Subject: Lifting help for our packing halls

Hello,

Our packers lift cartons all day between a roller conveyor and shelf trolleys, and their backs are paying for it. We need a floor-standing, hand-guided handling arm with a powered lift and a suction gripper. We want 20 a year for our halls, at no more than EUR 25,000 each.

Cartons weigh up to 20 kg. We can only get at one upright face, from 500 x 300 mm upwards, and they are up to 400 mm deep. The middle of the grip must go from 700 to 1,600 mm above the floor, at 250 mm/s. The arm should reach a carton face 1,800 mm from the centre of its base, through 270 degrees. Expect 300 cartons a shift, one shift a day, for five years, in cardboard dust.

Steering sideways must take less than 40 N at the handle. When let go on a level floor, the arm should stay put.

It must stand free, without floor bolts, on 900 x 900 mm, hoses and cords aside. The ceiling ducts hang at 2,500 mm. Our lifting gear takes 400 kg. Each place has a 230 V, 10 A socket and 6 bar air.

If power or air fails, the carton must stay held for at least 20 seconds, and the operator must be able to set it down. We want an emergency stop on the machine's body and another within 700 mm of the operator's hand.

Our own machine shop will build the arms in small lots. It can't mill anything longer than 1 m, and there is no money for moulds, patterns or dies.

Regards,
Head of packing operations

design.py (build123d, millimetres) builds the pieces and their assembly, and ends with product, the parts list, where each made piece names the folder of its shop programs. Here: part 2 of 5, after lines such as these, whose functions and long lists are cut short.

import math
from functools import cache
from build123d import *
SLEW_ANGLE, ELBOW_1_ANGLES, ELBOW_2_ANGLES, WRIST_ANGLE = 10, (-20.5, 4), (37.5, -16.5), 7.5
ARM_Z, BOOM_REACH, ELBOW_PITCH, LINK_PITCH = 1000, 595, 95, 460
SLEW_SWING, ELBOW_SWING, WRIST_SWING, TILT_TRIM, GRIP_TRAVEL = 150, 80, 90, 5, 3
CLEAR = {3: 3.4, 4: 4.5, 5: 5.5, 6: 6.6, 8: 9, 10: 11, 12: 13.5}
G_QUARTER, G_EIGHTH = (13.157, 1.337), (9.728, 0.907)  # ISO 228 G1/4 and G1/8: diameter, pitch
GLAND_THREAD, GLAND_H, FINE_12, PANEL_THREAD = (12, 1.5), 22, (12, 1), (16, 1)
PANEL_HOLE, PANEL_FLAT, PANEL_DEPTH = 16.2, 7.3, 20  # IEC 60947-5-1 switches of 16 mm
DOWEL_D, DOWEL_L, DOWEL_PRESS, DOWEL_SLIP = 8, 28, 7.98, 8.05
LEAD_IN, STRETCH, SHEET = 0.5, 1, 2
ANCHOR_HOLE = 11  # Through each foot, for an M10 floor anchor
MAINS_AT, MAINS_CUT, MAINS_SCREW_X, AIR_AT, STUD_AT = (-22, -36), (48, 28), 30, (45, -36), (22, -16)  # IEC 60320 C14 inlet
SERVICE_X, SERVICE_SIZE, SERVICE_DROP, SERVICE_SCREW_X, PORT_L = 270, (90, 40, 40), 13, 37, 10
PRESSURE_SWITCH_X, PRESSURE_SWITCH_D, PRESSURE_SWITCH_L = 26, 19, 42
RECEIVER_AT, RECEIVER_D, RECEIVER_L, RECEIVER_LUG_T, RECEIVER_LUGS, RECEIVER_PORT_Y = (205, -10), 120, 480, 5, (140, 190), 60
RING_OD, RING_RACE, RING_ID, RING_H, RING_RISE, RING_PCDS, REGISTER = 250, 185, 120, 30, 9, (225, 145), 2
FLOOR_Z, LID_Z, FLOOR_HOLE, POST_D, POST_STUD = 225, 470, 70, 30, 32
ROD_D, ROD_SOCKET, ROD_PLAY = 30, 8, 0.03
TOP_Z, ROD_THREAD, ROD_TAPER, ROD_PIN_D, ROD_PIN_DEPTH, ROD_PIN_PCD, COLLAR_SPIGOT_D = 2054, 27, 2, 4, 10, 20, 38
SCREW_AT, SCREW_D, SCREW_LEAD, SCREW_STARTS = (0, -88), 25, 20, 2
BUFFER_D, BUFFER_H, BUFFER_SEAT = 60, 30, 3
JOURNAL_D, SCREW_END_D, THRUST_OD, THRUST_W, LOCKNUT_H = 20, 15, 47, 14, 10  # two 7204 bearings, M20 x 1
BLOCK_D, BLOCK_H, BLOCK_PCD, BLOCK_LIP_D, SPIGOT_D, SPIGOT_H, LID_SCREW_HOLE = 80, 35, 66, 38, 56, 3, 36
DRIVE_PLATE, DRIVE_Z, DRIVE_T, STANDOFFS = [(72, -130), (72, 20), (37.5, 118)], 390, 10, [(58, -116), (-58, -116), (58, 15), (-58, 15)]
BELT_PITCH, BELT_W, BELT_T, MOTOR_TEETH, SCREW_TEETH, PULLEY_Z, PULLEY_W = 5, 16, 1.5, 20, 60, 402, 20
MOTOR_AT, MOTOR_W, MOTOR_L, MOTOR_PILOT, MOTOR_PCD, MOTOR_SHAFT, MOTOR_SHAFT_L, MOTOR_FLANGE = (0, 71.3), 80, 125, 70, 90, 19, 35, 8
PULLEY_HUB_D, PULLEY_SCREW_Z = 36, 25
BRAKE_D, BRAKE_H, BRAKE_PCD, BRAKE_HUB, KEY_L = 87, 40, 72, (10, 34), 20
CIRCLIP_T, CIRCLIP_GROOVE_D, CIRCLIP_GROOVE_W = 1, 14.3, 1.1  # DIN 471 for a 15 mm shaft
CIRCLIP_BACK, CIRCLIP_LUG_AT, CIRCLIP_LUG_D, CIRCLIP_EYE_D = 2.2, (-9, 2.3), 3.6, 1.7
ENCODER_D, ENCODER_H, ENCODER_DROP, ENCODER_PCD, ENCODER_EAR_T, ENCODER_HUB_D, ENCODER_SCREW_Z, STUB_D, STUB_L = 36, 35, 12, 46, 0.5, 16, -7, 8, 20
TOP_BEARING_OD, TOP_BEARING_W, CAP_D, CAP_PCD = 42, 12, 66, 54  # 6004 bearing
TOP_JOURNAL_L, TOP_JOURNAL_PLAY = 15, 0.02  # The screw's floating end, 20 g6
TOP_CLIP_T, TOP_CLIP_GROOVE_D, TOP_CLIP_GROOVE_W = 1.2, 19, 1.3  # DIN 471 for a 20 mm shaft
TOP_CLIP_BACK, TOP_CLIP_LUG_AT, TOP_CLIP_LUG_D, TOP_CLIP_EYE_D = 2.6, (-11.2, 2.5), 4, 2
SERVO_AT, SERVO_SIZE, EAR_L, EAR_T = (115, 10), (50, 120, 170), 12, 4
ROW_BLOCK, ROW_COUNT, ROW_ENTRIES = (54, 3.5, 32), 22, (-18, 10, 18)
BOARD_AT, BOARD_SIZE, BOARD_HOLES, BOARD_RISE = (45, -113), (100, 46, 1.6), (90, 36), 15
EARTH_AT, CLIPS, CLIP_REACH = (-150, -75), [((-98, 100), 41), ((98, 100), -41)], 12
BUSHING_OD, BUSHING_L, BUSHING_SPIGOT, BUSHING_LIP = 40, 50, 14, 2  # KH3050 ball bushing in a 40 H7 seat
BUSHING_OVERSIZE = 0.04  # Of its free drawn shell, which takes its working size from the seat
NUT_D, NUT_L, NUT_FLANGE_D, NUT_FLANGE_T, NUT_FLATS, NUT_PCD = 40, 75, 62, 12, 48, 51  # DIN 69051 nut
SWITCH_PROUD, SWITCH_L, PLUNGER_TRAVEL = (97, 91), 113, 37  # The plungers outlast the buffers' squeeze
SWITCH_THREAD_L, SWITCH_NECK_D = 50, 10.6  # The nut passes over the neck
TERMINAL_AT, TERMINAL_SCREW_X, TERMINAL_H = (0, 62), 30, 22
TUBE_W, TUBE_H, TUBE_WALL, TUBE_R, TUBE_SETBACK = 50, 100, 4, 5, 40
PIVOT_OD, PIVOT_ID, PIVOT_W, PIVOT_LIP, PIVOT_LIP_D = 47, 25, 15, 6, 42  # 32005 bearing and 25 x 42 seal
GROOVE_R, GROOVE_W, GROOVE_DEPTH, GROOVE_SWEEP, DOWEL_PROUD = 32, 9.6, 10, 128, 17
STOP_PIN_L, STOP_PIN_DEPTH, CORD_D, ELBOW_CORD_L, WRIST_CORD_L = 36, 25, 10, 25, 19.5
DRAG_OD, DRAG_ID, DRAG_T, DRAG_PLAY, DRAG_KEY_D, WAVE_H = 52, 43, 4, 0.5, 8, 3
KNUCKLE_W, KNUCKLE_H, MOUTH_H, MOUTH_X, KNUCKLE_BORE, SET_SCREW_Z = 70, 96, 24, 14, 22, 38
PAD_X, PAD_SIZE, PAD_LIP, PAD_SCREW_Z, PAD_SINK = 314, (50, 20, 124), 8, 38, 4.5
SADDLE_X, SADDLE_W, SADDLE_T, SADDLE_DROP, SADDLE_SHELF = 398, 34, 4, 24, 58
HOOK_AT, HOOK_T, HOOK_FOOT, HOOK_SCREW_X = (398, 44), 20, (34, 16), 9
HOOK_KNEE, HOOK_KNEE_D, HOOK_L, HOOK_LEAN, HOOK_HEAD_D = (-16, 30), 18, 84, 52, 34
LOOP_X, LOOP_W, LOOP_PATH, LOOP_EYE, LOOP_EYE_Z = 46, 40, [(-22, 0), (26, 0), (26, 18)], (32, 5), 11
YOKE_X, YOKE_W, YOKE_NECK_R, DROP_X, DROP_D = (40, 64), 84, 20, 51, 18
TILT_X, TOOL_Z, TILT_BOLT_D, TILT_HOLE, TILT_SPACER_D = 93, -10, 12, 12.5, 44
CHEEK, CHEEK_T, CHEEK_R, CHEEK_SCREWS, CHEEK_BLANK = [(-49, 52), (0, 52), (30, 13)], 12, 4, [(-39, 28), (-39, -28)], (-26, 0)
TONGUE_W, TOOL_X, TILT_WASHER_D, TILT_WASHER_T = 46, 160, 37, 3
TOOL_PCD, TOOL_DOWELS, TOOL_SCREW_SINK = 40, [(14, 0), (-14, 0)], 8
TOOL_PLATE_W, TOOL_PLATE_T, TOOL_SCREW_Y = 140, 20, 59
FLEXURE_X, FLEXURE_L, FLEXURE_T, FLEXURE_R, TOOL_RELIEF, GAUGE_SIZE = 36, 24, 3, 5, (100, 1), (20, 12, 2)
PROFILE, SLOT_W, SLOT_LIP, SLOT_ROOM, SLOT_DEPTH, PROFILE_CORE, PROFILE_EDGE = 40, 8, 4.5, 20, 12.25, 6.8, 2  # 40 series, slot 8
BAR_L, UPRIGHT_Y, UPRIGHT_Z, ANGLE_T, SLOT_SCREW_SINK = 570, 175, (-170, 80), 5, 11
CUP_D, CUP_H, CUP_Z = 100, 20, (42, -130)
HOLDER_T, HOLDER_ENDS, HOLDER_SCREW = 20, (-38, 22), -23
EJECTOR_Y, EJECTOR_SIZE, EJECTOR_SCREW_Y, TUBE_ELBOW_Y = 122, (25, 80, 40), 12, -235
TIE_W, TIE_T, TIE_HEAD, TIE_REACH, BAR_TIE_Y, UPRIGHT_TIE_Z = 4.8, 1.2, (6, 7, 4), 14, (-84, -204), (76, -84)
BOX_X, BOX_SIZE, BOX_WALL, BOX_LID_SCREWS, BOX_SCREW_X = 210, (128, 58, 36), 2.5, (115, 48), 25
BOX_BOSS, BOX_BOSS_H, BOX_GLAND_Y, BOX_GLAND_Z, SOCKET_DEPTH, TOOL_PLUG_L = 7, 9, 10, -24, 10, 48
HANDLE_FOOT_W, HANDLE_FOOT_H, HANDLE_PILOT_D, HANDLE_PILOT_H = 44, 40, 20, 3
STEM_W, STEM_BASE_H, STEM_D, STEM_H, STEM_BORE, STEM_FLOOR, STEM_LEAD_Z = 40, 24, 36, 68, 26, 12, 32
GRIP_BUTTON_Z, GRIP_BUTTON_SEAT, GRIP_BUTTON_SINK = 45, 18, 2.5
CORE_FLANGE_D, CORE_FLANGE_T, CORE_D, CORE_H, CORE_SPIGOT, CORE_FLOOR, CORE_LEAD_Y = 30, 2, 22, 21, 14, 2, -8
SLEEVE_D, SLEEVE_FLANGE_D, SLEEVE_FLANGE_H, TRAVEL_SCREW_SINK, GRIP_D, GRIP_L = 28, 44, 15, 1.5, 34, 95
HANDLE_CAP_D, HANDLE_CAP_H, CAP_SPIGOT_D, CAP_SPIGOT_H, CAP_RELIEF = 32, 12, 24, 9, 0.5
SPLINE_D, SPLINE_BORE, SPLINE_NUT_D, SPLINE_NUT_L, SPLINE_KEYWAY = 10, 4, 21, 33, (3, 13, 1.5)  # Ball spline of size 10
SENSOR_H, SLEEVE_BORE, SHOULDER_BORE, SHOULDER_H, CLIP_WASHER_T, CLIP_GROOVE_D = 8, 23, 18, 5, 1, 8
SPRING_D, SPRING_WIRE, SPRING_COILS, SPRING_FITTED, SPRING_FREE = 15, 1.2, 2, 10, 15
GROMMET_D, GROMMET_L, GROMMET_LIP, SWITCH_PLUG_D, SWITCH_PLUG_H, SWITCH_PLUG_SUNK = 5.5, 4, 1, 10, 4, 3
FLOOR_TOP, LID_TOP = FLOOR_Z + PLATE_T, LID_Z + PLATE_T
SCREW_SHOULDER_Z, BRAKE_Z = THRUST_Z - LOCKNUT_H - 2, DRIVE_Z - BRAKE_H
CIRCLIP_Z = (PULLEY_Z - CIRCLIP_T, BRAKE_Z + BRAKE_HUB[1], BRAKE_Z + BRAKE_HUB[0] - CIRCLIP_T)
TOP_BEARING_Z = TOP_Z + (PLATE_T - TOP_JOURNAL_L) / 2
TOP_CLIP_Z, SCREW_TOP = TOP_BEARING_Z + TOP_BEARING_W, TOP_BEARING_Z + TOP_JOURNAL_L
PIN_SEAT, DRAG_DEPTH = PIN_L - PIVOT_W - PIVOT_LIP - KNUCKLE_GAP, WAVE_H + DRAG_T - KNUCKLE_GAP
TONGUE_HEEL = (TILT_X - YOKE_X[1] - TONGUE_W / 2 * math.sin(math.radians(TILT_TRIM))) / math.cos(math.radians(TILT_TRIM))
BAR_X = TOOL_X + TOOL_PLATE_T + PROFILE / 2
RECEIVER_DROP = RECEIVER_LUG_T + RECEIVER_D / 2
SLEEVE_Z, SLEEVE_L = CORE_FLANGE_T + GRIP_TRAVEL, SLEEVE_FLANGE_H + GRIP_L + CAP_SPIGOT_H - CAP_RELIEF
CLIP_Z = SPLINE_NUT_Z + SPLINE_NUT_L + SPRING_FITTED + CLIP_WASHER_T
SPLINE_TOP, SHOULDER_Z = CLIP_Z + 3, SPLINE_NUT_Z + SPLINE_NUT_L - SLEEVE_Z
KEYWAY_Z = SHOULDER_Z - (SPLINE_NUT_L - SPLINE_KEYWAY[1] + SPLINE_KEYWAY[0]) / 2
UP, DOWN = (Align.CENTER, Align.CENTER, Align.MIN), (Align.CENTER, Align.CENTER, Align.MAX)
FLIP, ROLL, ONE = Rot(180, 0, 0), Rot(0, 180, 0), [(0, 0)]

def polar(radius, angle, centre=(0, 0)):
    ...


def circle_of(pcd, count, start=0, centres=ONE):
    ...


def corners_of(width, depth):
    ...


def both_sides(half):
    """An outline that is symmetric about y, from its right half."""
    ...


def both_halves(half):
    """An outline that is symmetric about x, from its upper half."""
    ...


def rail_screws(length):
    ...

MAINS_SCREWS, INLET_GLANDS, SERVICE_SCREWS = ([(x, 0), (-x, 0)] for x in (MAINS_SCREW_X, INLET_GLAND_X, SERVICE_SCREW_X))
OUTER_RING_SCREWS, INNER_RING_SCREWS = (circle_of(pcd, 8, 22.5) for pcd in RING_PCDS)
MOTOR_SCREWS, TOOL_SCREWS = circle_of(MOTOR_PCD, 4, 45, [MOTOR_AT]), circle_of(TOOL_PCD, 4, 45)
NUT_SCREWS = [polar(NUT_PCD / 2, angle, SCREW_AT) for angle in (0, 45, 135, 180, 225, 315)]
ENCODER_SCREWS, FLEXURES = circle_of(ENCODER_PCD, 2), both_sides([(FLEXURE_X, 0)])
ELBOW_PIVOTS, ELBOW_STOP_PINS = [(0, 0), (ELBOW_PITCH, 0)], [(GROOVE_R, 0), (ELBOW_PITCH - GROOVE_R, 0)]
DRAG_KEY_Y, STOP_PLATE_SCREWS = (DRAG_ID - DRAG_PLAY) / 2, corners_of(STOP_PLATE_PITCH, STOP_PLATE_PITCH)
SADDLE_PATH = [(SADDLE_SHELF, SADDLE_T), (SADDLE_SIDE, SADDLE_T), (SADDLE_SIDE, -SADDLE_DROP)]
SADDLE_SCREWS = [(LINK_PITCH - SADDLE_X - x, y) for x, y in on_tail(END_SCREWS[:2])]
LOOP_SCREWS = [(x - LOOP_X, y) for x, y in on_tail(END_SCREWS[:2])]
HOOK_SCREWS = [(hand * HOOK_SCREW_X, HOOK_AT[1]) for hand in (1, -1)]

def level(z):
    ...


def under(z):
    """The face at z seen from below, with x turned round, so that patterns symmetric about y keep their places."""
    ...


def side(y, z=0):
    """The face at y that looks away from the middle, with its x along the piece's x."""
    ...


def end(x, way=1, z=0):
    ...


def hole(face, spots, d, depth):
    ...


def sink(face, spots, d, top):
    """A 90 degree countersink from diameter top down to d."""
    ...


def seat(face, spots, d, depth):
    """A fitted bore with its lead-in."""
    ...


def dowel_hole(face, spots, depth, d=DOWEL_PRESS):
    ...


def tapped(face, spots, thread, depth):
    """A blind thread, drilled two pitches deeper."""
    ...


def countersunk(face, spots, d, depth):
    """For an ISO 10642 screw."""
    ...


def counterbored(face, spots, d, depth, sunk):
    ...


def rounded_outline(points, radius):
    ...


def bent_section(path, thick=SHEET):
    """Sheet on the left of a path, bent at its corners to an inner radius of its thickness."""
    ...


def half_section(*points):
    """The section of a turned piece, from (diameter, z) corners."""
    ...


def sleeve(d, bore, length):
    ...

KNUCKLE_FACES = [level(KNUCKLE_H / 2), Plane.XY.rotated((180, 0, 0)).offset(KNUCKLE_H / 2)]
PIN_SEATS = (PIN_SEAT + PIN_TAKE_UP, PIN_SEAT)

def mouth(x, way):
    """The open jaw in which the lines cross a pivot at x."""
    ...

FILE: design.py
def make_fold_pad():
    """A bumper on the link's side, which ends no joint's range: z = 0 lies on the tube, and y is upright."""
    width, thick, height = PAD_SIZE
    with BuildPart() as pad:
        with BuildSketch(level(-PAD_LIP)):
            RectangleRounded(width, height, 3)
        extrude(amount=thick + PAD_LIP)
        Box(width, TUBE_H + 0.5, PAD_LIP, align=DOWN, mode=Mode.SUBTRACT)
        counterbored(level(thick), [(0, PAD_SCREW_Z), (0, -PAD_SCREW_Z)], 4, thick, PAD_SINK)
    return pad.part


def make_hook_saddle():
    with BuildPart() as saddle:
        extrude(Plane.YZ * bent_section(SADDLE_PATH, SADDLE_T), amount=SADDLE_W / 2, both=True)
        hole(level(SADDLE_T), SADDLE_SCREWS, CLEAR[8], SADDLE_T)
        hole(level(SADDLE_T), HOOK_SCREWS, CLEAR[5], SADDLE_T)
    return saddle.part


def make_strap_loop():
    with BuildPart() as loop:
        extrude(Plane.YZ * bent_section(LOOP_PATH), amount=LOOP_W / 2, both=True)
        hole(level(SHEET), LOOP_SCREWS, CLEAR[8], SHEET)
        with BuildSketch(side(LOOP_PATH[-1][0], LOOP_EYE_Z)):
            RectangleRounded(*LOOP_EYE, 2)
        extrude(amount=-SHEET, mode=Mode.SUBTRACT)
    return loop.part


def make_lead_hook():
    """Drawn flat: y is upright."""
    head = polar(HOOK_L, 90 + HOOK_LEAN, HOOK_KNEE)
    flare = math.degrees(math.asin((HOOK_HEAD_D - HOOK_KNEE_D) / 2 / HOOK_L))
    with BuildPart() as hook:
        with BuildSketch() as outline:
            with Locations(HOOK_KNEE):
                Circle(HOOK_KNEE_D / 2)
            with Locations(head):
                Circle(HOOK_HEAD_D / 2)
            right, left = HOOK_LEAN - flare, 180 + HOOK_LEAN + flare
            Polygon(polar(HOOK_KNEE_D / 2, right, HOOK_KNEE), polar(HOOK_HEAD_D / 2, right, head), polar(HOOK_HEAD_D / 2, left, head), polar(HOOK_KNEE_D / 2, left, HOOK_KNEE), align=None)
            Polygon((-HOOK_FOOT[0] / 2, 0), (HOOK_FOOT[0] / 2, 0), (HOOK_FOOT[0] / 2, HOOK_FOOT[1]), (0, HOOK_FOOT[1]), HOOK_KNEE, (-HOOK_FOOT[0] / 2, HOOK_FOOT[1]), align=None)
            fillet([v for v in outline.vertices() if HOOK_FOOT[1] - 0.1 < v.Y < HOOK_KNEE[1] and -HOOK_FOOT[0] / 2 < v.X < 1], 4.5)
        extrude(amount=HOOK_T)
        tapped(Plane.XZ, [(x, HOOK_T / 2) for x, _ in HOOK_SCREWS], 5, 10)
    return hook.part


# Wrist and gripper

def make_wrist_block():
    with BuildPart() as block:
        with BuildSketch() as outline:
            Circle(KNUCKLE_W / 2)
            Rectangle(YOKE_X[0], KNUCKLE_W, align=(Align.MIN, Align.CENTER))
            Polygon(*both_halves([(YOKE_X[0] - YOKE_W + KNUCKLE_W, KNUCKLE_W / 2), (YOKE_X[0], YOKE_W / 2), (YOKE_X[1], YOKE_W / 2)]), align=None)
            fillet([v for v in outline.vertices() if 1 < v.X < YOKE_X[0] - 1], YOKE_NECK_R)
        extrude(amount=KNUCKLE_H / 2, both=True)
        mouth(0, 1)
        hole(end(0, -1), ONE, KNUCKLE_BORE, DROP_X + 2)
        hole(KNUCKLE_FACES[1], [(DROP_X, 0)], DROP_D, KNUCKLE_H / 2 + 4)
        with BuildSketch(KNUCKLE_FACES[1]):  # Room for the drag washer and its spring
            Circle((DRAG_OD + DRAG_PLAY) / 2)
            Circle((DRAG_ID - DRAG_PLAY) / 2, mode=Mode.SUBTRACT)
        extrude(amount=-DRAG_DEPTH, mode=Mode.SUBTRACT)
        hole(KNUCKLE_FACES[1], [(0, DRAG_KEY_Y)], DRAG_KEY_D, DRAG_DEPTH)
        for face, depth, thread in zip(KNUCKLE_FACES, PIN_SEATS, (FINE_12[0], 8)):
            seat(face, ONE, PIVOT_ID, depth)
            hole(face, ONE, thread, KNUCKLE_H / 2)
            dowel_hole(face, ELBOW_STOP_PINS[:1], STOP_PIN_DEPTH)
        hole(side(KNUCKLE_W / 2, SET_SCREW_Z), ONE, 6, KNUCKLE_W / 2)
        for way in (1, -1):
            tapped(side(way * YOKE_W / 2, TOOL_Z), [(TILT_X + x, z) for x, z in CHEEK_SCREWS], 8, 16)
    return block.part


def make_wrist_cheek():
    with BuildPart() as cheek:
        extrude(rounded_outline(both_halves(CHEEK), CHEEK_R), amount=CHEEK_T)
        seat(level(CHEEK_T), ONE, TILT_HOLE, CHEEK_T)
        countersunk(level(CHEEK_T), CHEEK_SCREWS, 8, CHEEK_T)
        hole(level(CHEEK_T), [CHEEK_BLANK], 4, CHEEK_T)
    return cheek.part


def make_tilt_spacer():
    return sleeve(TILT_SPACER_D, TILT_HOLE, (YOKE_W - TONGUE_W) / 2)


def make_tilt_tongue():
    nose = TOOL_X - TILT_X
    with BuildPart() as tongue:
        with Locations((-TONGUE_HEEL, 0, 0)):
            Box(TONGUE_HEEL + nose, TONGUE_W, TONGUE_W, align=(Align.MIN, Align.CENTER, Align.CENTER))
        seat(side(-TONGUE_W / 2), ONE, TILT_BOLT_D, TONGUE_W)
        tapped(end(nose), TOOL_SCREWS, 6, 20)
        dowel_hole(end(nose), TOOL_DOWELS, DOWEL_PROUD + 1, DOWEL_SLIP)
    return tongue.part


def make_tool_plate():
    """z = 0 lies on the tongue, and x runs along the cross bar. It is the load cell: the bar touches only its ends, each of which hangs on two leaves."""
    with BuildPart() as plate:
        with BuildSketch():
            RectangleRounded(TOOL_PLATE_W, TONGUE_W, 2)
            with Locations(*FLEXURES):
                RectangleRounded(FLEXURE_L, TONGUE_W - 2 * FLEXURE_T, FLEXURE_R, mode=Mode.SUBTRACT)
        extrude(amount=TOOL_PLATE_T)
        with Locations(level(TOOL_PLATE_T)):
            Box(TOOL_RELIEF[0], TONGUE_W, TOOL_RELIEF[1], align=DOWN, mode=Mode.SUBTRACT)
        counterbored(level(TOOL_PLATE_T), TOOL_SCREWS, 6, TOOL_PLATE_T, TOOL_SCREW_SINK)
        counterbored(under(0), [(TOOL_SCREW_Y, 0), (-TOOL_SCREW_Y, 0)], 8, TOOL_PLATE_T, SLOT_SCREW_SINK)
        dowel_hole(under(0), TOOL_DOWELS, DOWEL_L - DOWEL_PROUD)
    return plate.part


def profile_outline():
    half, floor = PROFILE / 2, PROFILE / 2 - SLOT_DEPTH
    flank = [(half - PROFILE_EDGE, half), (SLOT_W / 2, half), (SLOT_W / 2, half - SLOT_LIP), (SLOT_ROOM / 2, half - SLOT_LIP), (SLOT_ROOM / 2, half - SLOT_LIP - 2), (4.25, floor)]
    face = both_sides(flank)
    return [p for turn in (lambda x, y: (x, y), lambda x, y: (-y, x), lambda x, y: (-x, -y), lambda x, y: (y, -x)) for p in (turn(*q) for q in face)]


def profile_features(length):
    with BuildSketch(mode=Mode.PRIVATE) as section:
        Polygon(*profile_outline(), align=None)
        Circle(PROFILE_CORE / 2, mode=Mode.SUBTRACT)
    extrude(section.sketch, amount=length)


def make_cross_bar():
    with BuildPart() as bar:
        profile_features(BAR_L)
    return bar.part


def make_upright():
    length = UPRIGHT_Z[1] - UPRIGHT_Z[0]
    with BuildPart() as upright:
        profile_features(length)
        hole(level(length), ONE, 8, 22)
    return upright.part


def make_frame_angle():
    with BuildPart() as angle:
        with BuildSketch():
            Rectangle(PROFILE, ANGLE_T, align=Align.MIN)
            Rectangle(ANGLE_T, PROFILE, align=Align.MIN)
        extrude(amount=PROFILE / 2, both=True)
        hole(Plane.XZ, [(PROFILE / 2, 0)], CLEAR[8], ANGLE_T)
        hole(end(0, -1), [(PROFILE / 2, 0)], CLEAR[8], ANGLE_T)
    return angle.part


def make_cup_holder():
    """z = 0 lies on the upright, the cup sits at the origin, and x points to the other cup."""
    back, front = HOLDER_ENDS
    with BuildPart() as holder:
        with Locations((back, 0, 0)):
            Box(front - back, PROFILE, HOLDER_T, align=(Align.MIN, Align.CENTER, Align.MIN))
        top = level(HOLDER_T)
        tapped(top, ONE, G_QUARTER, 10.5)
        counterbored(top, [(HOLDER_SCREW, 0)], 8, HOLDER_T, SLOT_SCREW_SINK)
        for face, reach in ((end(front, z=HOLDER_T / 2), front), (side(PROFILE / 2, HOLDER_T / 2), PROFILE / 2)):
            tapped(face, ONE, G_EIGHTH, 8)
            hole(face, ONE, 5, reach - 4)
    return holder.part


def make_board_box():
    length, width, height = BOX_SIZE
    with BuildPart() as box:
        with BuildSketch():
            RectangleRounded(length, width, 4)
        extrude(amount=-height)
        with BuildSketch(level(-BOX_WALL)):
            RectangleRounded(length - 2 * BOX_WALL, width - 2 * BOX_WALL, 2)
        extrude(amount=-height, mode=Mode.SUBTRACT)
        with Locations(*corners_of(*BOX_LID_SCREWS)):
            Box(9, 9, height, align=DOWN)
        with Locations(*corners_of(*BOARD_HOLES)):
            Cylinder(BOX_BOSS / 2, BOX_WALL + BOX_BOSS_H, align=DOWN)
        hole(under(-height), corners_of(*BOX_LID_SCREWS), 2.3, 10)
        hole(under(-BOX_WALL - BOX_BOSS_H), corners_of(*BOARD_HOLES), 2.3, BOX_BOSS_H)
        hole(level(0), [(x, BOX_X - BAR_X) for x in (BOX_SCREW_X, -BOX_SCREW_X)], CLEAR[5], BOX_WALL)
        for way in (1, -1):
            hole(end(way * length / 2, way, BOX_GLAND_Z), [(BOX_GLAND_Y, 0), (-BOX_GLAND_Y, 0)], GLAND_THREAD[0] + 0.4, BOX_WALL)
    return box.part


def make_box_lid():
    with BuildPart() as lid:
        with BuildSketch():
            RectangleRounded(*BOX_SIZE[:2], 4)
        extrude(amount=SHEET)
        hole(under(0), corners_of(*BOX_LID_SCREWS), CLEAR[3], SHEET)
    return lid.part


# Handle

def make_handle_foot():
    with BuildPart() as foot:
        with BuildSketch():
            RectangleRounded(HANDLE_FOOT_W, HANDLE_FOOT_W, 3)
        extrude(amount=HANDLE_FOOT_H)
        hole(under(0), ONE, CLEAR[8], HANDLE_FOOT_H)
        seat(level(HANDLE_FOOT_H), ONE, HANDLE_PILOT_D, HANDLE_PILOT_H + 0.5)
        tapped(side(-HANDLE_FOOT_W / 2, HANDLE_FOOT_H / 2), ONE, 4, 8)
    return foot.part


def make_handle_stem():
    pilot = HANDLE_PILOT_D - 0.1
    with BuildPart() as stem:
        with BuildSketch():
            RectangleRounded(STEM_W, STEM_W, 10)
        extrude(amount=STEM_BASE_H)
        revolve(half_section((0, -HANDLE_PILOT_H), (pilot, -HANDLE_PILOT_H), (pilot, 0), (STEM_D, 0), (STEM_D, STEM_H), (0, STEM_H)))
        seat(level(STEM_H), ONE, STEM_BORE, STEM_H - STEM_FLOOR)
        hole(under(-HANDLE_PILOT_H), ONE, CLEAR[8], STEM_H)
        hole(end(STEM_D / 2, z=STEM_LEAD_Z), ONE, 10, STEM_D / 2)
        hole(end(-STEM_D / 2, -1, STEM_H - CORE_SPIGOT / 2), ONE, CLEAR[4], STEM_D / 2)
        button = side(STEM_D / 2, GRIP_BUTTON_Z)  # On the operator's side
        hole(button, ONE, GRIP_BUTTON_SEAT, GRIP_BUTTON_SINK)
        hole(button, ONE, FINE_12[0], STEM_D / 2)
    return stem.part

def make_handle_core():
    """Holds the spline's shaft. The travel screw has its stroke in the hole in the neck."""
    spigot = STEM_BORE - 0.05
    with BuildPart() as core:
        revolve(half_section((0, -CORE_SPIGOT), (spigot - 1, -CORE_SPIGOT), (spigot, 0.5 - CORE_SPIGOT), (spigot, 0), (CORE_FLANGE_D, 0), (CORE_FLANGE_D, CORE_FLANGE_T),
                             (CORE_D, CORE_FLANGE_T), (CORE_D, CORE_H), (0, CORE_H)))
        seat(level(CORE_H), ONE, SPLINE_D - 0.03, CORE_H + CORE_SPIGOT - CORE_FLOOR)
        hole(under(-CORE_SPIGOT), ONE, SPLINE_BORE + 1, CORE_FLOOR)
        hole(under(-CORE_SPIGOT), [(0, CORE_LEAD_Y)], 3, CORE_SPIGOT + CORE_H)
        hole(end(CORE_D / 2, z=SLEEVE_Z + SLEEVE_FLANGE_H / 2), ONE, 6 + 2 * GRIP_TRAVEL, 4)
        hole(end(-STEM_BORE / 2, -1, -CORE_SPIGOT / 2), ONE, 4, STEM_BORE / 2)
    return core.part


def make_handle_sleeve():
    """Rests with its inner shoulder on the spline's nut, which sets its neutral place, and touches nothing else; the set screw at the upper end of the nut's keyway keeps it there."""
    shoulder, spigot = SLEEVE_FLANGE_H + GRIP_L, CAP_SPIGOT_D - 0.05
    with BuildPart() as sleeve_:
        revolve(half_section((0, 0), (SLEEVE_FLANGE_D - 1, 0), (SLEEVE_FLANGE_D, 0.5), (SLEEVE_FLANGE_D, SLEEVE_FLANGE_H - 0.5), (SLEEVE_FLANGE_D - 1, SLEEVE_FLANGE_H),
                             (SLEEVE_D, SLEEVE_FLANGE_H), (SLEEVE_D, shoulder), (spigot, shoulder), (spigot, SLEEVE_L - 0.5), (spigot - 1, SLEEVE_L), (0, SLEEVE_L)))
        hole(under(0), ONE, SHOULDER_BORE, SLEEVE_L)
        hole(under(0), ONE, SPLINE_NUT_D + 0.02, SHOULDER_Z)
        hole(level(SLEEVE_L), ONE, SPLINE_NUT_D, SLEEVE_L - SHOULDER_Z - SHOULDER_H)
        hole(under(0), ONE, SLEEVE_BORE, CORE_H + SENSOR_H)
        sink(under(CORE_H + SENSOR_H), ONE, SPLINE_NUT_D + 0.02, SLEEVE_BORE)
        lug = end(SLEEVE_FLANGE_D / 2, z=SLEEVE_FLANGE_H / 2)
        hole(lug, ONE, 11, TRAVEL_SCREW_SINK)
        hole(lug, ONE, 6, SLEEVE_FLANGE_D / 2)
        hole(end(-SLEEVE_D / 2, -1, KEYWAY_Z), ONE, 3, SLEEVE_D / 2)
    return sleeve_.part


def make_handle_cap():
    with BuildPart() as cap:
        Cylinder(HANDLE_CAP_D / 2, HANDLE_CAP_H, align=UP)
        chamfer(cap.edges().sort_by(Axis.Z)[-1], 1.5)
        seat(under(0), ONE, CAP_SPIGOT_D, CAP_SPIGOT_H)
        hole(level(HANDLE_CAP_H), ONE, PANEL_HOLE, HANDLE_CAP_H)
        hole(end(-HANDLE_CAP_D / 2, -1, CAP_SPIGOT_H / 2), ONE, 4, HANDLE_CAP_D / 2)
    return cap.part


def make_handle_spring():
    return sleeve(SPRING_D, SPRING_D - 2 * SPRING_WIRE, SPRING_FITTED)


# Bought parts

def socket(z, across, depth):
    with BuildSketch(level(z), mode=Mode.PRIVATE) as key:
        RegularPolygon(across / 2, 6, major_radius=False)
    extrude(key.sketch, amount=-depth, mode=Mode.SUBTRACT)


def hexagon(across, z, height):
    with BuildSketch(level(z), mode=Mode.PRIVATE) as flats:
        RegularPolygon(across / 2, 6, major_radius=False)
    extrude(flats.sketch, amount=height)


def shank(d, length):
    return [(d, 0.5 - length), (d - 1, -length), (0, -length)]


@cache
def cap_screw(d, length):
    head, key = {3: (5.5, 2.5), 4: (7, 3), 5: (8.5, 4), 6: (10, 5), 8: (13, 6), 10: (16, 8), 12: (18, 10)}[d]
    with BuildPart() as screw:
        revolve(half_section((0, d), (head - d / 5, d), (head, 0.9 * d), (head, 0), (d, 0), *shank(d, length)))
        socket(d, key, 0.55 * d)
    return screw.part


@cache
def button_screw(d, length):
    head, key = {4: (7.6, 2.5), 5: (9.5, 3), 8: (14, 5)}[d]
    high = 0.55 * d
    with BuildPart() as screw:
        with BuildSketch(Plane.XZ):
            with BuildLine():
                Polyline((0.35 * d, high), (0, high), (0, -length), (d / 2 - 0.5, -length), (d / 2, 0.5 - length), (d / 2, 0), (head / 2, 0), (head / 2, 0.15 * high))
                RadiusArc((head / 2, 0.15 * high), (0.35 * d, high), -0.9 * d)
            make_face()
        revolve()
        socket(high, key, 0.6 * high)
    return screw.part


@cache
def countersunk_screw(d, length):
    with BuildPart() as screw:
        revolve(half_section((0, 0), (2.24 * d, 0), (d, -0.62 * d), *shank(d, length)))
        socket(0, {6: 4, 8: 5, 12: 8}[d], 0.44 * d)
    return screw.part


@cache
def pan_screw(d, length):
    with BuildPart() as screw:
        revolve(half_section((0, 2.4), (3.4, 2.4), (5.5, 1.2), (5.5, 0), (d, 0), *shank(d, length)))
    return screw.part


@cache
def hexagon_bolt(d, length, plain=0):
    across, high = 1.5 * d, 0.625 * d
    body = [(d - 0.05, 0), (d - 0.05, -plain), (d, -plain)] if plain else [(d, 0)]
    with BuildPart() as bolt:
        revolve(half_section((0, 0), *body, *shank(d, length)))
        hexagon(across, 0, high)
    return bolt.part


@cache
def set_screw(d, length):
    with BuildPart() as screw:
        revolve(half_section((0, 0), (d, 0), *shank(d, length)))
        socket(0, d / 2, 0.6 * d)
    return screw.part


@cache
def nut(d, across, high, collar=0):
    with BuildPart() as body:
        hexagon(across, 0, high)
        Cylinder(0.46 * across, high + collar, align=UP)
        hole(under(0), ONE, d, high + collar)
    return body.part


@cache
def dowel(d, length):
    with BuildPart() as pin:
        Cylinder(d / 2, length, align=UP)
        chamfer(pin.edges().filter_by(GeomType.CIRCLE), d / 10)
    return pin.part


def turned(*points):
    with BuildPart() as body:
        revolve(half_section(*points))
    return body.part


@cache
def slot_nut(d):
    """z = 0 is the profile's face, and x runs along the slot."""
    with BuildPart() as body:
        with BuildSketch(Plane.YZ):
            Polygon(*both_sides([(4.8, 0.6 - SLOT_DEPTH), (9, -SLOT_LIP - 2.8), (9, -SLOT_LIP)]), align=None)
        extrude(amount=11, both=True)
        hole(level(0), ONE, d, SLOT_DEPTH)
    return body.part


def make_levelling_foot():
    with BuildPart() as foot:
        revolve(half_section((0, 0), (40, 0), (40, 6), (24, 12), (20, 12), (20, 149), (18, 150), (0, 150)))
        socket(150, 12, 10)
        hole(under(0), ONE, ANCHOR_HOLE, 150)
    return foot.part


def make_mains_inlet():
    with BuildPart() as inlet:
        Box(2 * MAINS_SCREW_X + 10, MAINS_CUT[1] + 6, 3, align=UP)
        Box(MAINS_CUT[0] - 1, MAINS_CUT[1] - 1, 55, align=DOWN)
        hole(level(3), MAINS_SCREWS, CLEAR[3], 3)
        with Locations((8, 0, 3)):
            Box(24, 17, 16, align=DOWN, mode=Mode.SUBTRACT)
        with Locations((-15, 0, 3)):
            Box(11, 18, 4, align=UP)
    return inlet.part


def make_mains_plug():
    with BuildPart() as plug:
        Box(24, 17, 16, align=DOWN)
        Box(26, 19, 24, align=UP)
        Cone(7, 5, 40, align=UP)
    return plug.part


def make_air_inlet():
    with BuildPart() as coupling:
        revolve(half_section((0, -18), (FINE_12[0], -18), (FINE_12[0], 20), (0, 20)))
        hexagon(17, 0, 6)
        hole(level(20), ONE, 6, 38)
    return coupling.part


SERVICE_BRANCH = Plane((PRESSURE_SWITCH_X, SERVICE_DROP + SERVICE_SIZE[1] / 2, SERVICE_SIZE[2] / 2), x_dir=(1, 0, 0), z_dir=(0, 1, 0))


def make_service_unit():
    """z = 0 lies on the base frame, and y points down: shut-off valve, then filter regulator with knob, gauge, bowl and drain."""
    length, height, depth = SERVICE_SIZE
    with BuildPart() as unit:
        with Locations((0, SERVICE_DROP)):
            Box(length, height, depth, align=UP)
        with Locations(end(0, z=depth / 2).location * Pos(SERVICE_DROP, 0)):
            Cylinder(6.5, length + 2 * PORT_L)
        for x, way, d, reach in ((22, -1, 24, 38), (-14, -1, 30, 52), (-14, 1, 36, 75), (-14, 1, 10, 85)):
            with Locations(Plane((x, SERVICE_DROP, depth / 2), x_dir=(1, 0, 0), z_dir=(0, way, 0))):
                Cylinder(d / 2, reach, align=UP)
        with Locations((-14, SERVICE_DROP, depth)):
            Cylinder(14, 12, align=UP)
        hole(level(depth), SERVICE_SCREWS, CLEAR[5], depth)
        hole(SERVICE_BRANCH, ONE, G_EIGHTH[0], 8)
    return unit.part


def make_pressure_switch():
    with BuildPart() as switch:
        revolve(half_section((0, -6), (G_EIGHTH[0], -6), (G_EIGHTH[0], 0), (PRESSURE_SWITCH_D - 1, 0), (PRESSURE_SWITCH_D - 1, PRESSURE_SWITCH_L - 10), (7, PRESSURE_SWITCH_L), (0, PRESSURE_SWITCH_L)))
        hexagon(PRESSURE_SWITCH_D, 0, 12)
    return switch.part


def make_air_receiver():
    """z = 0 lies under the base plate. The inlet is at one end and the drain at the other; the outlet faces the middle of the base."""
    with BuildPart() as receiver:
        with Locations(Plane.XZ.location * Pos(0, -RECEIVER_DROP)):
            Cylinder(RECEIVER_D / 2, RECEIVER_L)
        fillet(receiver.edges().filter_by(GeomType.CIRCLE), 30)
        with Locations(*[(0, way * RECEIVER_LUGS[1] / 2) for way in (1, -1)]):
            Box(RECEIVER_LUGS[0] + 16, 30, RECEIVER_LUG_T, align=DOWN)
            Box(50, 30, 15, align=DOWN)
        with Locations(side(RECEIVER_L / 2, -RECEIVER_DROP), end(-RECEIVER_D / 2, -1, -RECEIVER_DROP).location * Pos(RECEIVER_PORT_Y, 0)):
            Cylinder(7, 2 * PORT_L)
        with Locations(side(PORT_L - RECEIVER_L / 2, 8 - RECEIVER_DROP - RECEIVER_D / 2)):
            Cylinder(5, 2 * PORT_L)
        hole(level(0), corners_of(*RECEIVER_LUGS), CLEAR[6], RECEIVER_LUG_T)
    return receiver.part


def make_slew_outer_ring():
    bore = RING_RACE + 0.1
    with BuildPart() as ring:
        revolve(half_section((bore, 0), (RING_OD, 0), (RING_OD, RING_H), (bore, RING_H), (bore, 25), (bore + 10, 20), (bore, 15)))
        counterbored(level(RING_H), OUTER_RING_SCREWS, 10, RING_H, 11)
    return ring.part


def make_slew_inner_ring():
    with BuildPart() as ring:
        revolve(half_section((RING_ID, RING_RISE), (RING_RACE, RING_RISE), (RING_RACE, 15), (RING_RACE + 10, 20), (RING_RACE, 25), (RING_RACE, RING_RISE + RING_H), (RING_ID, RING_RISE + RING_H)))
        hole(under(RING_RISE), INNER_RING_SCREWS, 10, RING_H)
    return ring.part


def make_ball_screw():
    """z is the height above the floor; the ball tracks are drawn as rings"""
    step, foot = SCREW_LEAD // SCREW_STARTS, BRAKE_Z + 2
    stub = [(0, foot - STUB_L), (STUB_D - 1, foot - STUB_L), (STUB_D, foot - STUB_L + 0.5), (STUB_D, foot), (SCREW_END_D - 1, foot), (SCREW_END_D, foot + 0.5)]
    grooves = [p for z in sorted(CIRCLIP_Z) for p in ((SCREW_END_D, z), (CIRCLIP_GROOVE_D, z), (CIRCLIP_GROOVE_D, z + CIRCLIP_GROOVE_W), (SCREW_END_D, z + CIRCLIP_GROOVE_W))]
    tracks = [p for z in range(LID_TOP + BUFFER_H, TOP_Z - 2 * step, step) for p in ((SCREW_D, z), (SCREW_D - 3.6, z + 2.5), (SCREW_D, z + 5))]
    journal, groove_top = JOURNAL_D - TOP_JOURNAL_PLAY, TOP_CLIP_Z + TOP_CLIP_GROOVE_W
    floating_end = [(journal, TOP_BEARING_Z), (journal, TOP_CLIP_Z), (TOP_CLIP_GROOVE_D, TOP_CLIP_Z), (TOP_CLIP_GROOVE_D, groove_top), (journal, groove_top),
                    (journal, SCREW_TOP - LEAD_IN), (journal - 2 * LEAD_IN, SCREW_TOP), (0, SCREW_TOP)]
    with BuildPart() as screw:
        revolve(half_section(*stub, *grooves, (SCREW_END_D, SCREW_SHOULDER_Z), (JOURNAL_D, SCREW_SHOULDER_Z), (JOURNAL_D, LID_Z + SPIGOT_H),
                             (SCREW_D, LID_Z + SPIGOT_H), *tracks, (SCREW_D, TOP_BEARING_Z), *floating_end))
        for z in KEY_Z:
            extrude(key_outline(5, SCREW_END_D / 2 - 3, z), amount=5, mode=Mode.SUBTRACT)
    return screw.part


KEY_Z = (PULLEY_Z + PULLEY_W - 2, BRAKE_Z + sum(BRAKE_HUB) / 2)
MOTOR_KEY_Z = PULLEY_Z + 6


def key_outline(width, x=0, z=0):
    with BuildSketch(end(x, z=z)) as outline:
        SlotOverall(KEY_L, width, rotation=90)
    return outline.sketch


@cache
def parallel_key(width):
    with BuildPart() as key:
        extrude(key_outline(width), amount=width)
    return key.part


def keyed_bore(d, width, depth):
    Cylinder(d / 2, 200, mode=Mode.SUBTRACT)
    Box(d / 2 + depth, width, 200, align=(Align.MIN, Align.CENTER, Align.CENTER), mode=Mode.SUBTRACT)


def make_ball_nut():
    with BuildPart() as body:
        with BuildSketch():
            Circle(NUT_FLANGE_D / 2)
            Rectangle(NUT_FLANGE_D, NUT_FLATS, mode=Mode.INTERSECT)
        extrude(amount=NUT_FLANGE_T)
        Cylinder(NUT_D / 2, NUT_L, align=UP)
        hole(under(0), ONE, SCREW_D + 0.06, NUT_L)
        hole(under(0), [(x, y - SCREW_AT[1]) for x, y in NUT_SCREWS], CLEAR[6], NUT_FLANGE_T)
    return body.part


def make_thrust_inner_ring():
    return turned((JOURNAL_D, 0), (32, 0), (32, 5), (35, 7), (32, 9), (32, THRUST_W), (JOURNAL_D, THRUST_W))


def make_thrust_outer_ring():
    return turned((THRUST_OD - 2, 0), (THRUST_OD, 1), (THRUST_OD, THRUST_W - 1), (THRUST_OD - 2, THRUST_W), (36, THRUST_W), (32.06, 9), (35.06, 7), (32.06, 5), (36, 0))


def make_top_inner_ring():
    """The row of balls is drawn as a ridge, which carries the floating outer ring"""
    middle = TOP_BEARING_W / 2
    return turned((JOURNAL_D, 0), (27, 0), (27, middle - 3), (33, middle), (27, middle + 3), (27, TOP_BEARING_W), (JOURNAL_D, TOP_BEARING_W))


def make_top_outer_ring():
    middle = TOP_BEARING_W / 2
    return turned((27.06, 0), (TOP_BEARING_OD - 1.2, 0), (TOP_BEARING_OD, 0.6), (TOP_BEARING_OD, TOP_BEARING_W), (27.06, TOP_BEARING_W),
                  (27.06, middle + 3), (33.06, middle), (27.06, middle - 3))


def make_screw_locknut():
    with BuildPart() as body:
        Cylinder(16, LOCKNUT_H, align=UP)
        hole(under(0), ONE, JOURNAL_D, LOCKNUT_H)
        with PolarLocations(16, 4):
            Box(4, 4, LOCKNUT_H - 2, align=UP, mode=Mode.SUBTRACT)
    return body.part


def pulley_radius(teeth):
    return round(teeth * BELT_PITCH / math.pi / 2 - 0.61, 2)


def pulley_teeth(teeth):
    with BuildSketch(mode=Mode.PRIVATE) as wheel:
        Circle(pulley_radius(teeth))
        with PolarLocations(pulley_radius(teeth), teeth):
            Rectangle(2.2, 2.7, mode=Mode.SUBTRACT)
    extrude(wheel.sketch, amount=PULLEY_W)


def make_screw_pulley():
    with BuildPart() as pulley:
        pulley_teeth(SCREW_TEETH)
        Cylinder(PULLEY_HUB_D / 2, SCREW_SHOULDER_Z - PULLEY_Z, align=UP)
        keyed_bore(SCREW_END_D, 5, 2.3)
        hole(end(PULLEY_HUB_D / 2, z=PULLEY_SCREW_Z), ONE, 5, PULLEY_HUB_D / 2)
    return pulley.part


def make_motor_pulley():
    with BuildPart() as pulley:
        pulley_teeth(MOTOR_TEETH)
        Cylinder(20, 8, align=DOWN)
        with Locations((0, 0, PULLEY_W)):
            Cylinder(18, 1, align=UP)
        keyed_bore(MOTOR_SHAFT, 6, 2.8)
        hole(end(-20, -1, -4), ONE, 5, 20)
    return pulley.part


def make_lift_belt():
    """The screw's axis is the origin."""
    span, large, small = MOTOR_AT[1] - SCREW_AT[1], pulley_radius(SCREW_TEETH), pulley_radius(MOTOR_TEETH)
    lean = math.degrees(math.asin((large - small) / span))
    with BuildPart() as belt:
        with BuildSketch():
            for more, mode in ((BELT_T, Mode.ADD), (0, Mode.SUBTRACT)):
                Circle(large + more, mode=mode)
                with Locations((0, span)):
                    Circle(small + more, mode=mode)
                Polygon(*both_sides([polar(large + more, lean), polar(small + more, lean, (0, span))]), align=None, mode=mode)
        extrude(amount=BELT_W)
    return belt.part


def make_lift_motor():
    with BuildPart() as motor:
        Box(MOTOR_W, MOTOR_W, MOTOR_L, align=DOWN)
        chamfer(motor.edges().filter_by(Axis.Z), 4)
        Cylinder(MOTOR_PILOT / 2, 3, align=UP)
        for z in (-50, -105):
            with Locations(end(MOTOR_W / 2, z=z)):
                Box(22, 16, 6, align=UP)
        hole(level(3), ONE, MOTOR_SHAFT + 0.06, 93)
        hole(level(0), circle_of(MOTOR_PCD, 4, 45), CLEAR[6], MOTOR_FLANGE)
        with Locations(*[(x, y, -MOTOR_FLANGE) for x, y in corners_of(MOTOR_W, MOTOR_W)]):
            Box(28, 28, MOTOR_L, align=DOWN, mode=Mode.SUBTRACT)
    return motor.part


def make_motor_shaft():
    with BuildPart() as shaft:
        revolve(half_section((0, -89.9), (MOTOR_SHAFT, -89.9), (MOTOR_SHAFT, MOTOR_SHAFT_L - 0.5), (MOTOR_SHAFT - 1, MOTOR_SHAFT_L), (0, MOTOR_SHAFT_L)))
        extrude(key_outline(6, MOTOR_SHAFT / 2 - 3.5, MOTOR_KEY_Z - DRIVE_Z), amount=6, mode=Mode.SUBTRACT)
    return shaft.part


def make_brake():
    with BuildPart() as brake:
        revolve(half_section((27, 0), (BRAKE_D, 0), (BRAKE_D, BRAKE_H), (27, BRAKE_H), (27, 34.1), (62, 34.1), (62, 27.9), (27, 27.9)))
        hole(under(0), circle_of(BRAKE_PCD, 3, 90), CLEAR[4], BRAKE_H)
        hole(under(0), ENCODER_SCREWS, 3, 8)
    return brake.part


def make_brake_rotor():
    """The hub sits between two circlips. The disc, which floats on its splines, is drawn in one with it"""
    low, high = BRAKE_HUB
    with BuildPart() as rotor:
        revolve(half_section((0, low), (26, low), (26, 28), (60, 28), (60, high), (0, high)))
        keyed_bore(SCREW_END_D, 5, 2.3)
    return rotor.part


def shaft_circlip(groove, thick, back, lug_at, lug_d, eye_d):
    with BuildPart() as clip:
        with BuildSketch():
            with Locations((0.5, 0)):
                Circle(groove / 2 + back - 0.5)
            with Locations(*both_halves([lug_at])):
                Circle(lug_d / 2)
                Circle(eye_d / 2, mode=Mode.SUBTRACT)
            Circle(groove / 2, mode=Mode.SUBTRACT)
            Rectangle(groove, 1.2, align=(Align.MAX, Align.CENTER), mode=Mode.SUBTRACT)
        extrude(amount=thick)
    return clip.part


def make_circlip():
    return shaft_circlip(CIRCLIP_GROOVE_D, CIRCLIP_T, CIRCLIP_BACK, CIRCLIP_LUG_AT, CIRCLIP_LUG_D, CIRCLIP_EYE_D)


def make_top_circlip():
    return shaft_circlip(TOP_CLIP_GROOVE_D, TOP_CLIP_T, TOP_CLIP_BACK, TOP_CLIP_LUG_AT, TOP_CLIP_LUG_D, TOP_CLIP_EYE_D)


def make_lift_encoder():
    """z = 0 lies on the back of the brake, where two springy ears keep the case from turning."""
    bore = ENCODER_HUB_D + 0.06
    with BuildPart() as encoder:
        with Locations(level(-ENCODER_DROP)):
            Cylinder(ENCODER_D / 2, ENCODER_H, align=DOWN)
        hole(level(-ENCODER_DROP), ONE, bore, STUB_L)
        with PolarLocations(ENCODER_D / 2 - 2, 2):
            Box(ENCODER_EAR_T, 8, ENCODER_DROP, align=(Align.MIN, Align.CENTER, Align.MAX))
            Box((ENCODER_PCD - ENCODER_D) / 2 + 6, 8, ENCODER_EAR_T, align=(Align.MIN, Align.CENTER, Align.MAX))
        hole(level(0), ENCODER_SCREWS, CLEAR[3], ENCODER_EAR_T)
    return encoder.part


def make_encoder_hub():
    with BuildPart() as hub:
        with Locations(level(-ENCODER_DROP - STUB_L + 0.1)):
            Cylinder(ENCODER_HUB_D / 2, ENCODER_DROP + STUB_L - 3, align=UP)
        hole(level(0), ONE, STUB_D, STUB_L)
        hole(side(-ENCODER_HUB_D / 2, ENCODER_SCREW_Z), ONE, 3, ENCODER_HUB_D / 2)
    return hub.part


def standoff(d, across, length, stud):
    with BuildPart() as post:
        hexagon(across, 0, length)
        Cylinder(d / 2, stud, align=DOWN)
        hole(level(length), ONE, d, 2.4 * d)
    return post.part


def eared_unit(size):
    with BuildPart() as unit:
        Box(*size, align=UP)
        chamfer(unit.edges().filter_by(Axis.Z), 3)
        Box(20, size[1] + 2 * EAR_L, EAR_T, align=UP)
        hole(under(0), [(0, hand * (size[1] + EAR_L) / 2) for hand in (1, -1)], CLEAR[5], EAR_T)
    return unit.part


def top_hat_rail(length):
    with BuildPart() as rail:
        with BuildSketch(Plane.XZ):
            Polygon(*both_sides([(13.5, 0), (13.5, 6.5), (17.5, 6.5), (17.5, 7.5), (12.5, 7.5), (12.5, 1)]), align=None)
        extrude(amount=length / 2, both=True)
        hole(under(0), rail_screws(length), CLEAR[5], 1)
    return rail.part


def rail_unit(length, width, height):
    with BuildPart() as unit:
        with BuildSketch(Plane.XZ):
            catch = [(16.5, 7.5), (16.5, 24), (17.55, 24), (17.55, 6.45), (16.95, 6.45), (17.8, 3), (19, 3), (19, 24), (21, 24), (21, 3)]
            Polygon(*both_sides([*catch, (length / 2, 3), (length / 2, height)]), align=None)
        extrude(amount=width / 2, both=True)
    return unit.part


def make_terminal_row():
    """The blocks are drawn as one row with a seam between them"""
    length, width, height = ROW_BLOCK
    with BuildPart() as row:
        add(rail_unit(length, ROW_COUNT * width, height))
        hole(level(height), [(x, (k - (ROW_COUNT - 1) / 2) * width) for k in range(ROW_COUNT) for x in ROW_ENTRIES], 2.4, 3)
        with Locations(level(height)), GridLocations(0, width, 1, ROW_COUNT - 1):
            Box(length, 0.3, 0.5, align=DOWN, mode=Mode.SUBTRACT)
    return row.part


def line_clip(d):
    """Drawn closed on a line of this diameter."""
    with BuildPart() as clip:
        with BuildSketch(Plane.YZ):
            Polygon((-6, 0), (CLIP_REACH + 5, 0), (CLIP_REACH + 5, 10), (CLIP_REACH - 5, 10), (CLIP_REACH - 5, EAR_T), (-6, EAR_T), align=None)
            with Locations((CLIP_REACH, 5)):
                Circle(d / 2, mode=Mode.SUBTRACT)
        extrude(amount=6, both=True)
        hole(under(0), ONE, CLEAR[5], EAR_T)
    return clip.part


def make_ball_bushing():
    shell = BUSHING_OD + BUSHING_OVERSIZE
    return turned((ROD_D + 0.04, 0), (shell, 0), (shell, BUSHING_L - 1), (BUSHING_OD - 2, BUSHING_L), (ROD_D + 0.04, BUSHING_L))


def make_limit_switch():
    """The plunger's tip is the origin."""
    face = -PLUNGER_TRAVEL - 1
    floor = face - 9 - PLUNGER_TRAVEL
    neck = SWITCH_THREAD_L - SWITCH_L
    return turned((6.06, face), (SWITCH_NECK_D, face), (SWITCH_NECK_D, neck), (FINE_12[0], neck), (FINE_12[0], -SWITCH_L), (0, -SWITCH_L),
                  (0, floor), (8.06, floor), (8.06, face - 5), (6.06, face - 5))


def make_switch_plunger():
    collar = -PLUNGER_TRAVEL - 6
    return turned((0, 0), (4, 0), (6, -1), (6, collar), (8, collar), (8, collar - 4), (0, collar - 4))


def make_terminal_strip():
    with BuildPart() as strip:
        Box(2 * TERMINAL_SCREW_X + 12, 22, EAR_T, align=UP)
        Box(2 * TERMINAL_SCREW_X - 11, 22, TERMINAL_H, align=UP)
        hole(under(0), [(TERMINAL_SCREW_X, 0), (-TERMINAL_SCREW_X, 0)], CLEAR[5], EAR_T)
    return strip.part


def make_gland():
    with BuildPart() as gland:
        revolve(half_section((0, -8), (12, -8), (12, 5.5), (16.7, 5.5), (16.7, 16), (12, GLAND_H), (0, GLAND_H)))
        hexagon(15, 0, 3.5)
        hole(level(GLAND_H), ONE, 7, GLAND_H + 8)
    return gland.part


def make_pivot_cup():
    """Cup and cone are drawn at the bearing's full width, the rollers as part of the cone"""
    return turned((PIVOT_OD, 0), (PIVOT_OD, PIVOT_W), (40.06, PIVOT_W), (34.06, 0))


def make_pivot_cone():
    return turned((PIVOT_ID, 0), (34, 0), (40, PIVOT_W), (PIVOT_ID + 1.2, PIVOT_W), (PIVOT_ID, PIVOT_W - 0.6))


def shaft_seal(bore, outside, width):
    """Its open side lies at z = 0."""
    return turned((outside - 3, 0), (outside + 0.1, 0), (outside + 0.1, width), (bore + 2, width), (bore - 0.2, width - 1), (bore - 0.2, width - 1.5), (outside - 3, width - 1.5))


def stop_buffer(swing, length):
    """Round cord as it lies in the end of a stop groove, where the pin meets it after this swing."""
    start = 180 + swing + math.degrees(math.asin(DOWEL_D / 2 / GROOVE_R))
    with BuildPart() as buffer:
        with BuildSketch(Plane(polar(GROOVE_R, start), x_dir=polar(1, start), z_dir=polar(1, start + 90))):
            Circle(CORD_D / 2)
        revolve(revolution_arc=math.degrees(length / GROOVE_R))
    return buffer.part


def make_drag_spring():
    """Four waves, drawn 0.3 into the washer that they press; the nested turns are drawn as one"""
    thick, radius = 0.8, (DRAG_OD + DRAG_ID) / 4
    with BuildPart() as spring:
        for angle in range(15, 360, 15):
            z = thick / 2 + (WAVE_H + 0.3 - thick) * math.sin(math.radians(2 * angle)) ** 2
            with BuildSketch(Plane((*polar(radius, angle), z), x_dir=polar(1, angle), z_dir=polar(1, angle + 90))):
                Rectangle((DRAG_OD - DRAG_ID) / 2 - DRAG_PLAY, thick)
        loft()
    return spring.part


def panel_switch(*head):
    """z = 0 lies on the panel."""
    with BuildPart() as switch:
        revolve(half_section((0, -PANEL_DEPTH), (14, -PANEL_DEPTH), (14, -9), (PANEL_THREAD[0], -9), (PANEL_THREAD[0], 0), *head))
        with Locations((0, PANEL_FLAT + 1)):
            Box(PANEL_HOLE, 2, PANEL_DEPTH, align=DOWN, mode=Mode.SUBTRACT)
    return switch.part


def make_stop_button():
    return panel_switch((22, 0), (22, 8), (30, 10), (30, 16), (22, 20), (0, 20))


def make_reset_button():
    return panel_switch((20, 0), (20, 5), (15, 5), (15, 7), (0, 7))


def make_enabling_switch():
    with BuildPart() as switch:
        add(panel_switch((20, 0), (20, 5), (14, 9), (0, 9)))
        extrude(switch_plug_outline(), amount=SWITCH_PLUG_SUNK, mode=Mode.SUBTRACT)
    return switch.part


def switch_plug_outline():
    """Round with a keying flat, on the back of the enabling switch."""
    with BuildSketch(level(-PANEL_DEPTH)) as outline:
        Circle(SWITCH_PLUG_D / 2)
        with Locations((0, 1)):
            Rectangle(2 * SWITCH_PLUG_D, SWITCH_PLUG_D, mode=Mode.INTERSECT)
    return outline.sketch


def make_switch_plug():
    with BuildPart() as plug:
        extrude(switch_plug_outline(), amount=SWITCH_PLUG_SUNK)
        extrude(switch_plug_outline(), amount=-SWITCH_PLUG_H)
    return plug.part


def make_strain_gauge():
    with BuildPart() as gauge:
        with BuildSketch():
            RectangleRounded(*GAUGE_SIZE[:2], 2)
        extrude(amount=GAUGE_SIZE[2])
    return gauge.part


def cable_tie(front=0, back=0, tube=False):
    """Round a profile with what is screwed on its front (+x) and its back, and round a tube that runs along its front."""
    half = PROFILE / 2
    corners = [(-half - back, half), (half + front, half)] + [(half + TIE_REACH, 2)] * tube
    with BuildPart() as tie:
        with BuildSketch():
            Polygon(*both_halves(corners), align=None)
            offset(amount=TIE_T)
            Polygon(*both_halves(corners), align=None, mode=Mode.SUBTRACT)
        extrude(amount=TIE_W / 2, both=True)
        with Locations(side(half)):
            Box(*TIE_HEAD, align=UP)
    return tie.part


def make_end_cap():
    with BuildPart() as cap:
        with BuildSketch():
            RectangleRounded(PROFILE, PROFILE, 3)
        extrude(amount=4)
        Cylinder(PROFILE_CORE / 2 + 0.04, 10, align=DOWN)
    return cap.part


def make_suction_cup():
    with BuildPart() as cup:
        revolve(half_section((6, -8), (G_QUARTER[0], -8), (G_QUARTER[0], 0), (20, 0), (20, 5), (66, 7), (70, 12), (CUP_D, CUP_H - 1.5), (CUP_D, CUP_H), (CUP_D - 6, CUP_H), (62, 14), (6, 14)))
    return cup.part

def make_push_fitting():
    with BuildPart() as fitting:
        revolve(half_section((0, -6), (G_EIGHTH[0], -6), (G_EIGHTH[0], 0), (13, 0), (13, 15), (11, 15), (11, 18), (0, 18)))
        hexagon(14, 0, 6)
        hole(level(18), ONE, 8, 14)
        hole(level(18), ONE, 5, 24)
    return fitting.part


def make_port_plug():
    with BuildPart() as plug:
        revolve(half_section((0, -6), (G_EIGHTH[0], -6), (G_EIGHTH[0], 0), (14, 0), (14, 3), (0, 3)))
        socket(3, 5, 4)
    return plug.part


def make_vacuum_gauge():
    with BuildPart() as gauge:
        revolve(half_section((0, -6), (G_EIGHTH[0], -6), (G_EIGHTH[0], 0), (11, 0), (11, 8), (30, 8), (30, 22), (27, 22), (27, 21), (0, 21)))
        hexagon(12, 0, 8)
    return gauge.part


def make_sounder():
    with BuildPart() as sounder:
        revolve(half_section((0, -SOCKET_DEPTH), (GLAND_THREAD[0], -SOCKET_DEPTH), (GLAND_THREAD[0], 0), (16, 0), (16, 8), (0, 8)))
        hole(level(8), ONE, 3, 2)
    return sounder.part


def make_tool_socket():
    with BuildPart() as socket_:
        revolve(half_section((0, -SOCKET_DEPTH), (GLAND_THREAD[0], -SOCKET_DEPTH), (GLAND_THREAD[0], 14), (0, 14)))
        hexagon(15, 0, 4)
    return socket_.part


def make_tool_plug():
    """z = 0 lies on the wall of the board box."""
    return turned((FINE_12[0], 6), (15, 6), (15, 34), (9, TOOL_PLUG_L), (0, TOOL_PLUG_L), (0, 14), (FINE_12[0], 14))


def make_wrist_fitting():
    """The air tube is drawn up out of the wrist pin and pushed into the swivelling end, before the fitting is screwed in."""
    with BuildPart() as fitting:
        revolve(half_section((0, -12), (FINE_12[0], -12), (FINE_12[0], 0), (13, 0), (13, 18), (9, 21), (0, 21)))
        hexagon(14, 0, 5)
        with Locations(end(0, z=14)):
            Cylinder(6, 24, align=UP)
        hole(end(24, z=14), ONE, 6, 27)
        hole(under(-12), ONE, 6.1, 29)
    return fitting.part


def make_ejector():
    """z = 0 lies on the cross bar, and y points down."""
    thick, length, height = EJECTOR_SIZE
    with BuildPart() as ejector:
        Box(length, height, thick, align=UP)
        chamfer(ejector.edges().filter_by(Axis.Z), 3)
        for y, x, d, rise in ((-1, 0, 14, 24), (-1, -25, 12, 6), (-1, 22, 14, 6), (1, 22, 14, 6)):
            with Locations(side(y * height / 2, thick / 2).location * Pos(x, 0)):
                Cylinder(d / 2, rise, align=UP)
        hole(level(thick), [(EJECTOR_SCREW_Y, 0), (-EJECTOR_SCREW_Y, 0)], CLEAR[5], thick)
    return ejector.part


def make_tube_elbow():
    with BuildPart() as elbow:
        with Locations((-8, 0, 0)):
            Box(32, 14, 6, align=UP)
        Cylinder(7.5, 28, align=UP)
        with Locations(end(0, z=9)):
            Cylinder(7.5, 22, align=UP)
        hole(level(28), ONE, 8, 19)
        hole(end(22, z=9), ONE, 8, 22)
        hole(level(6), [(-17, 0)], CLEAR[5], 6)
    return elbow.part


def make_grip_button():
    return turned((0, -8), (FINE_12[0], -8), (FINE_12[0], 0), (17, 0), (17, 6), (11, 6), (11, 7), (0, 7))


def make_spline_shaft():
    """z = 0 lies on the handle stem."""
    foot, floor = CORE_FLOOR - CORE_SPIGOT, SPLINE_TOP - GROMMET_L
    return turned((SPLINE_BORE + 1, foot), (SPLINE_D - 1, foot), (SPLINE_D, foot + 0.5), (SPLINE_D, CLIP_Z), (CLIP_GROOVE_D, CLIP_Z), (CLIP_GROOVE_D, CLIP_Z + 1),
                  (SPLINE_D, CLIP_Z + 1), (SPLINE_D, SPLINE_TOP), (GROMMET_D, SPLINE_TOP), (GROMMET_D, floor), (SPLINE_BORE, floor), (SPLINE_BORE, foot + 0.5))


def make_spline_grommet():
    """Squeezed in the end of the spline's shaft, it grips the sheath of the enabling switch's cable."""
    return turned((3, -GROMMET_L), (GROMMET_D - 0.5, -GROMMET_L), (GROMMET_D + 0.3, 1 - GROMMET_L), (GROMMET_D + 0.3, 0), (8, 0), (8, GROMMET_LIP), (4, GROMMET_LIP), (3, 0))


def make_spline_nut():
    width, length, depth = SPLINE_KEYWAY
    with BuildPart() as body:
        Cylinder(SPLINE_NUT_D / 2, SPLINE_NUT_L, align=UP)
        chamfer(body.edges().filter_by(GeomType.CIRCLE), LEAD_IN)
        hole(under(0), ONE, SPLINE_D + 0.06, SPLINE_NUT_L)
        with BuildSketch(end(-SPLINE_NUT_D / 2, -1, SPLINE_NUT_L / 2)):
            SlotOverall(length, width + 0.02, rotation=90)
        extrude(amount=-depth, mode=Mode.SUBTRACT)
    return body.part


def make_e_clip():
    with BuildPart() as clip:
        with BuildSketch():
            Circle(8)
            Circle(CLIP_GROOVE_D / 2, mode=Mode.SUBTRACT)
            Rectangle(8, 0.85 * CLIP_GROOVE_D, align=(Align.MIN, Align.CENTER), mode=Mode.SUBTRACT)
        extrude(amount=1)
    return clip.part


# Where the links stand. Each link's x points outward along the arm

BASE = Location()
COLUMN = Rot(0, 0, SLEW_ANGLE)
SLIDE = COLUMN * Pos(0, 0, ARM_Z)
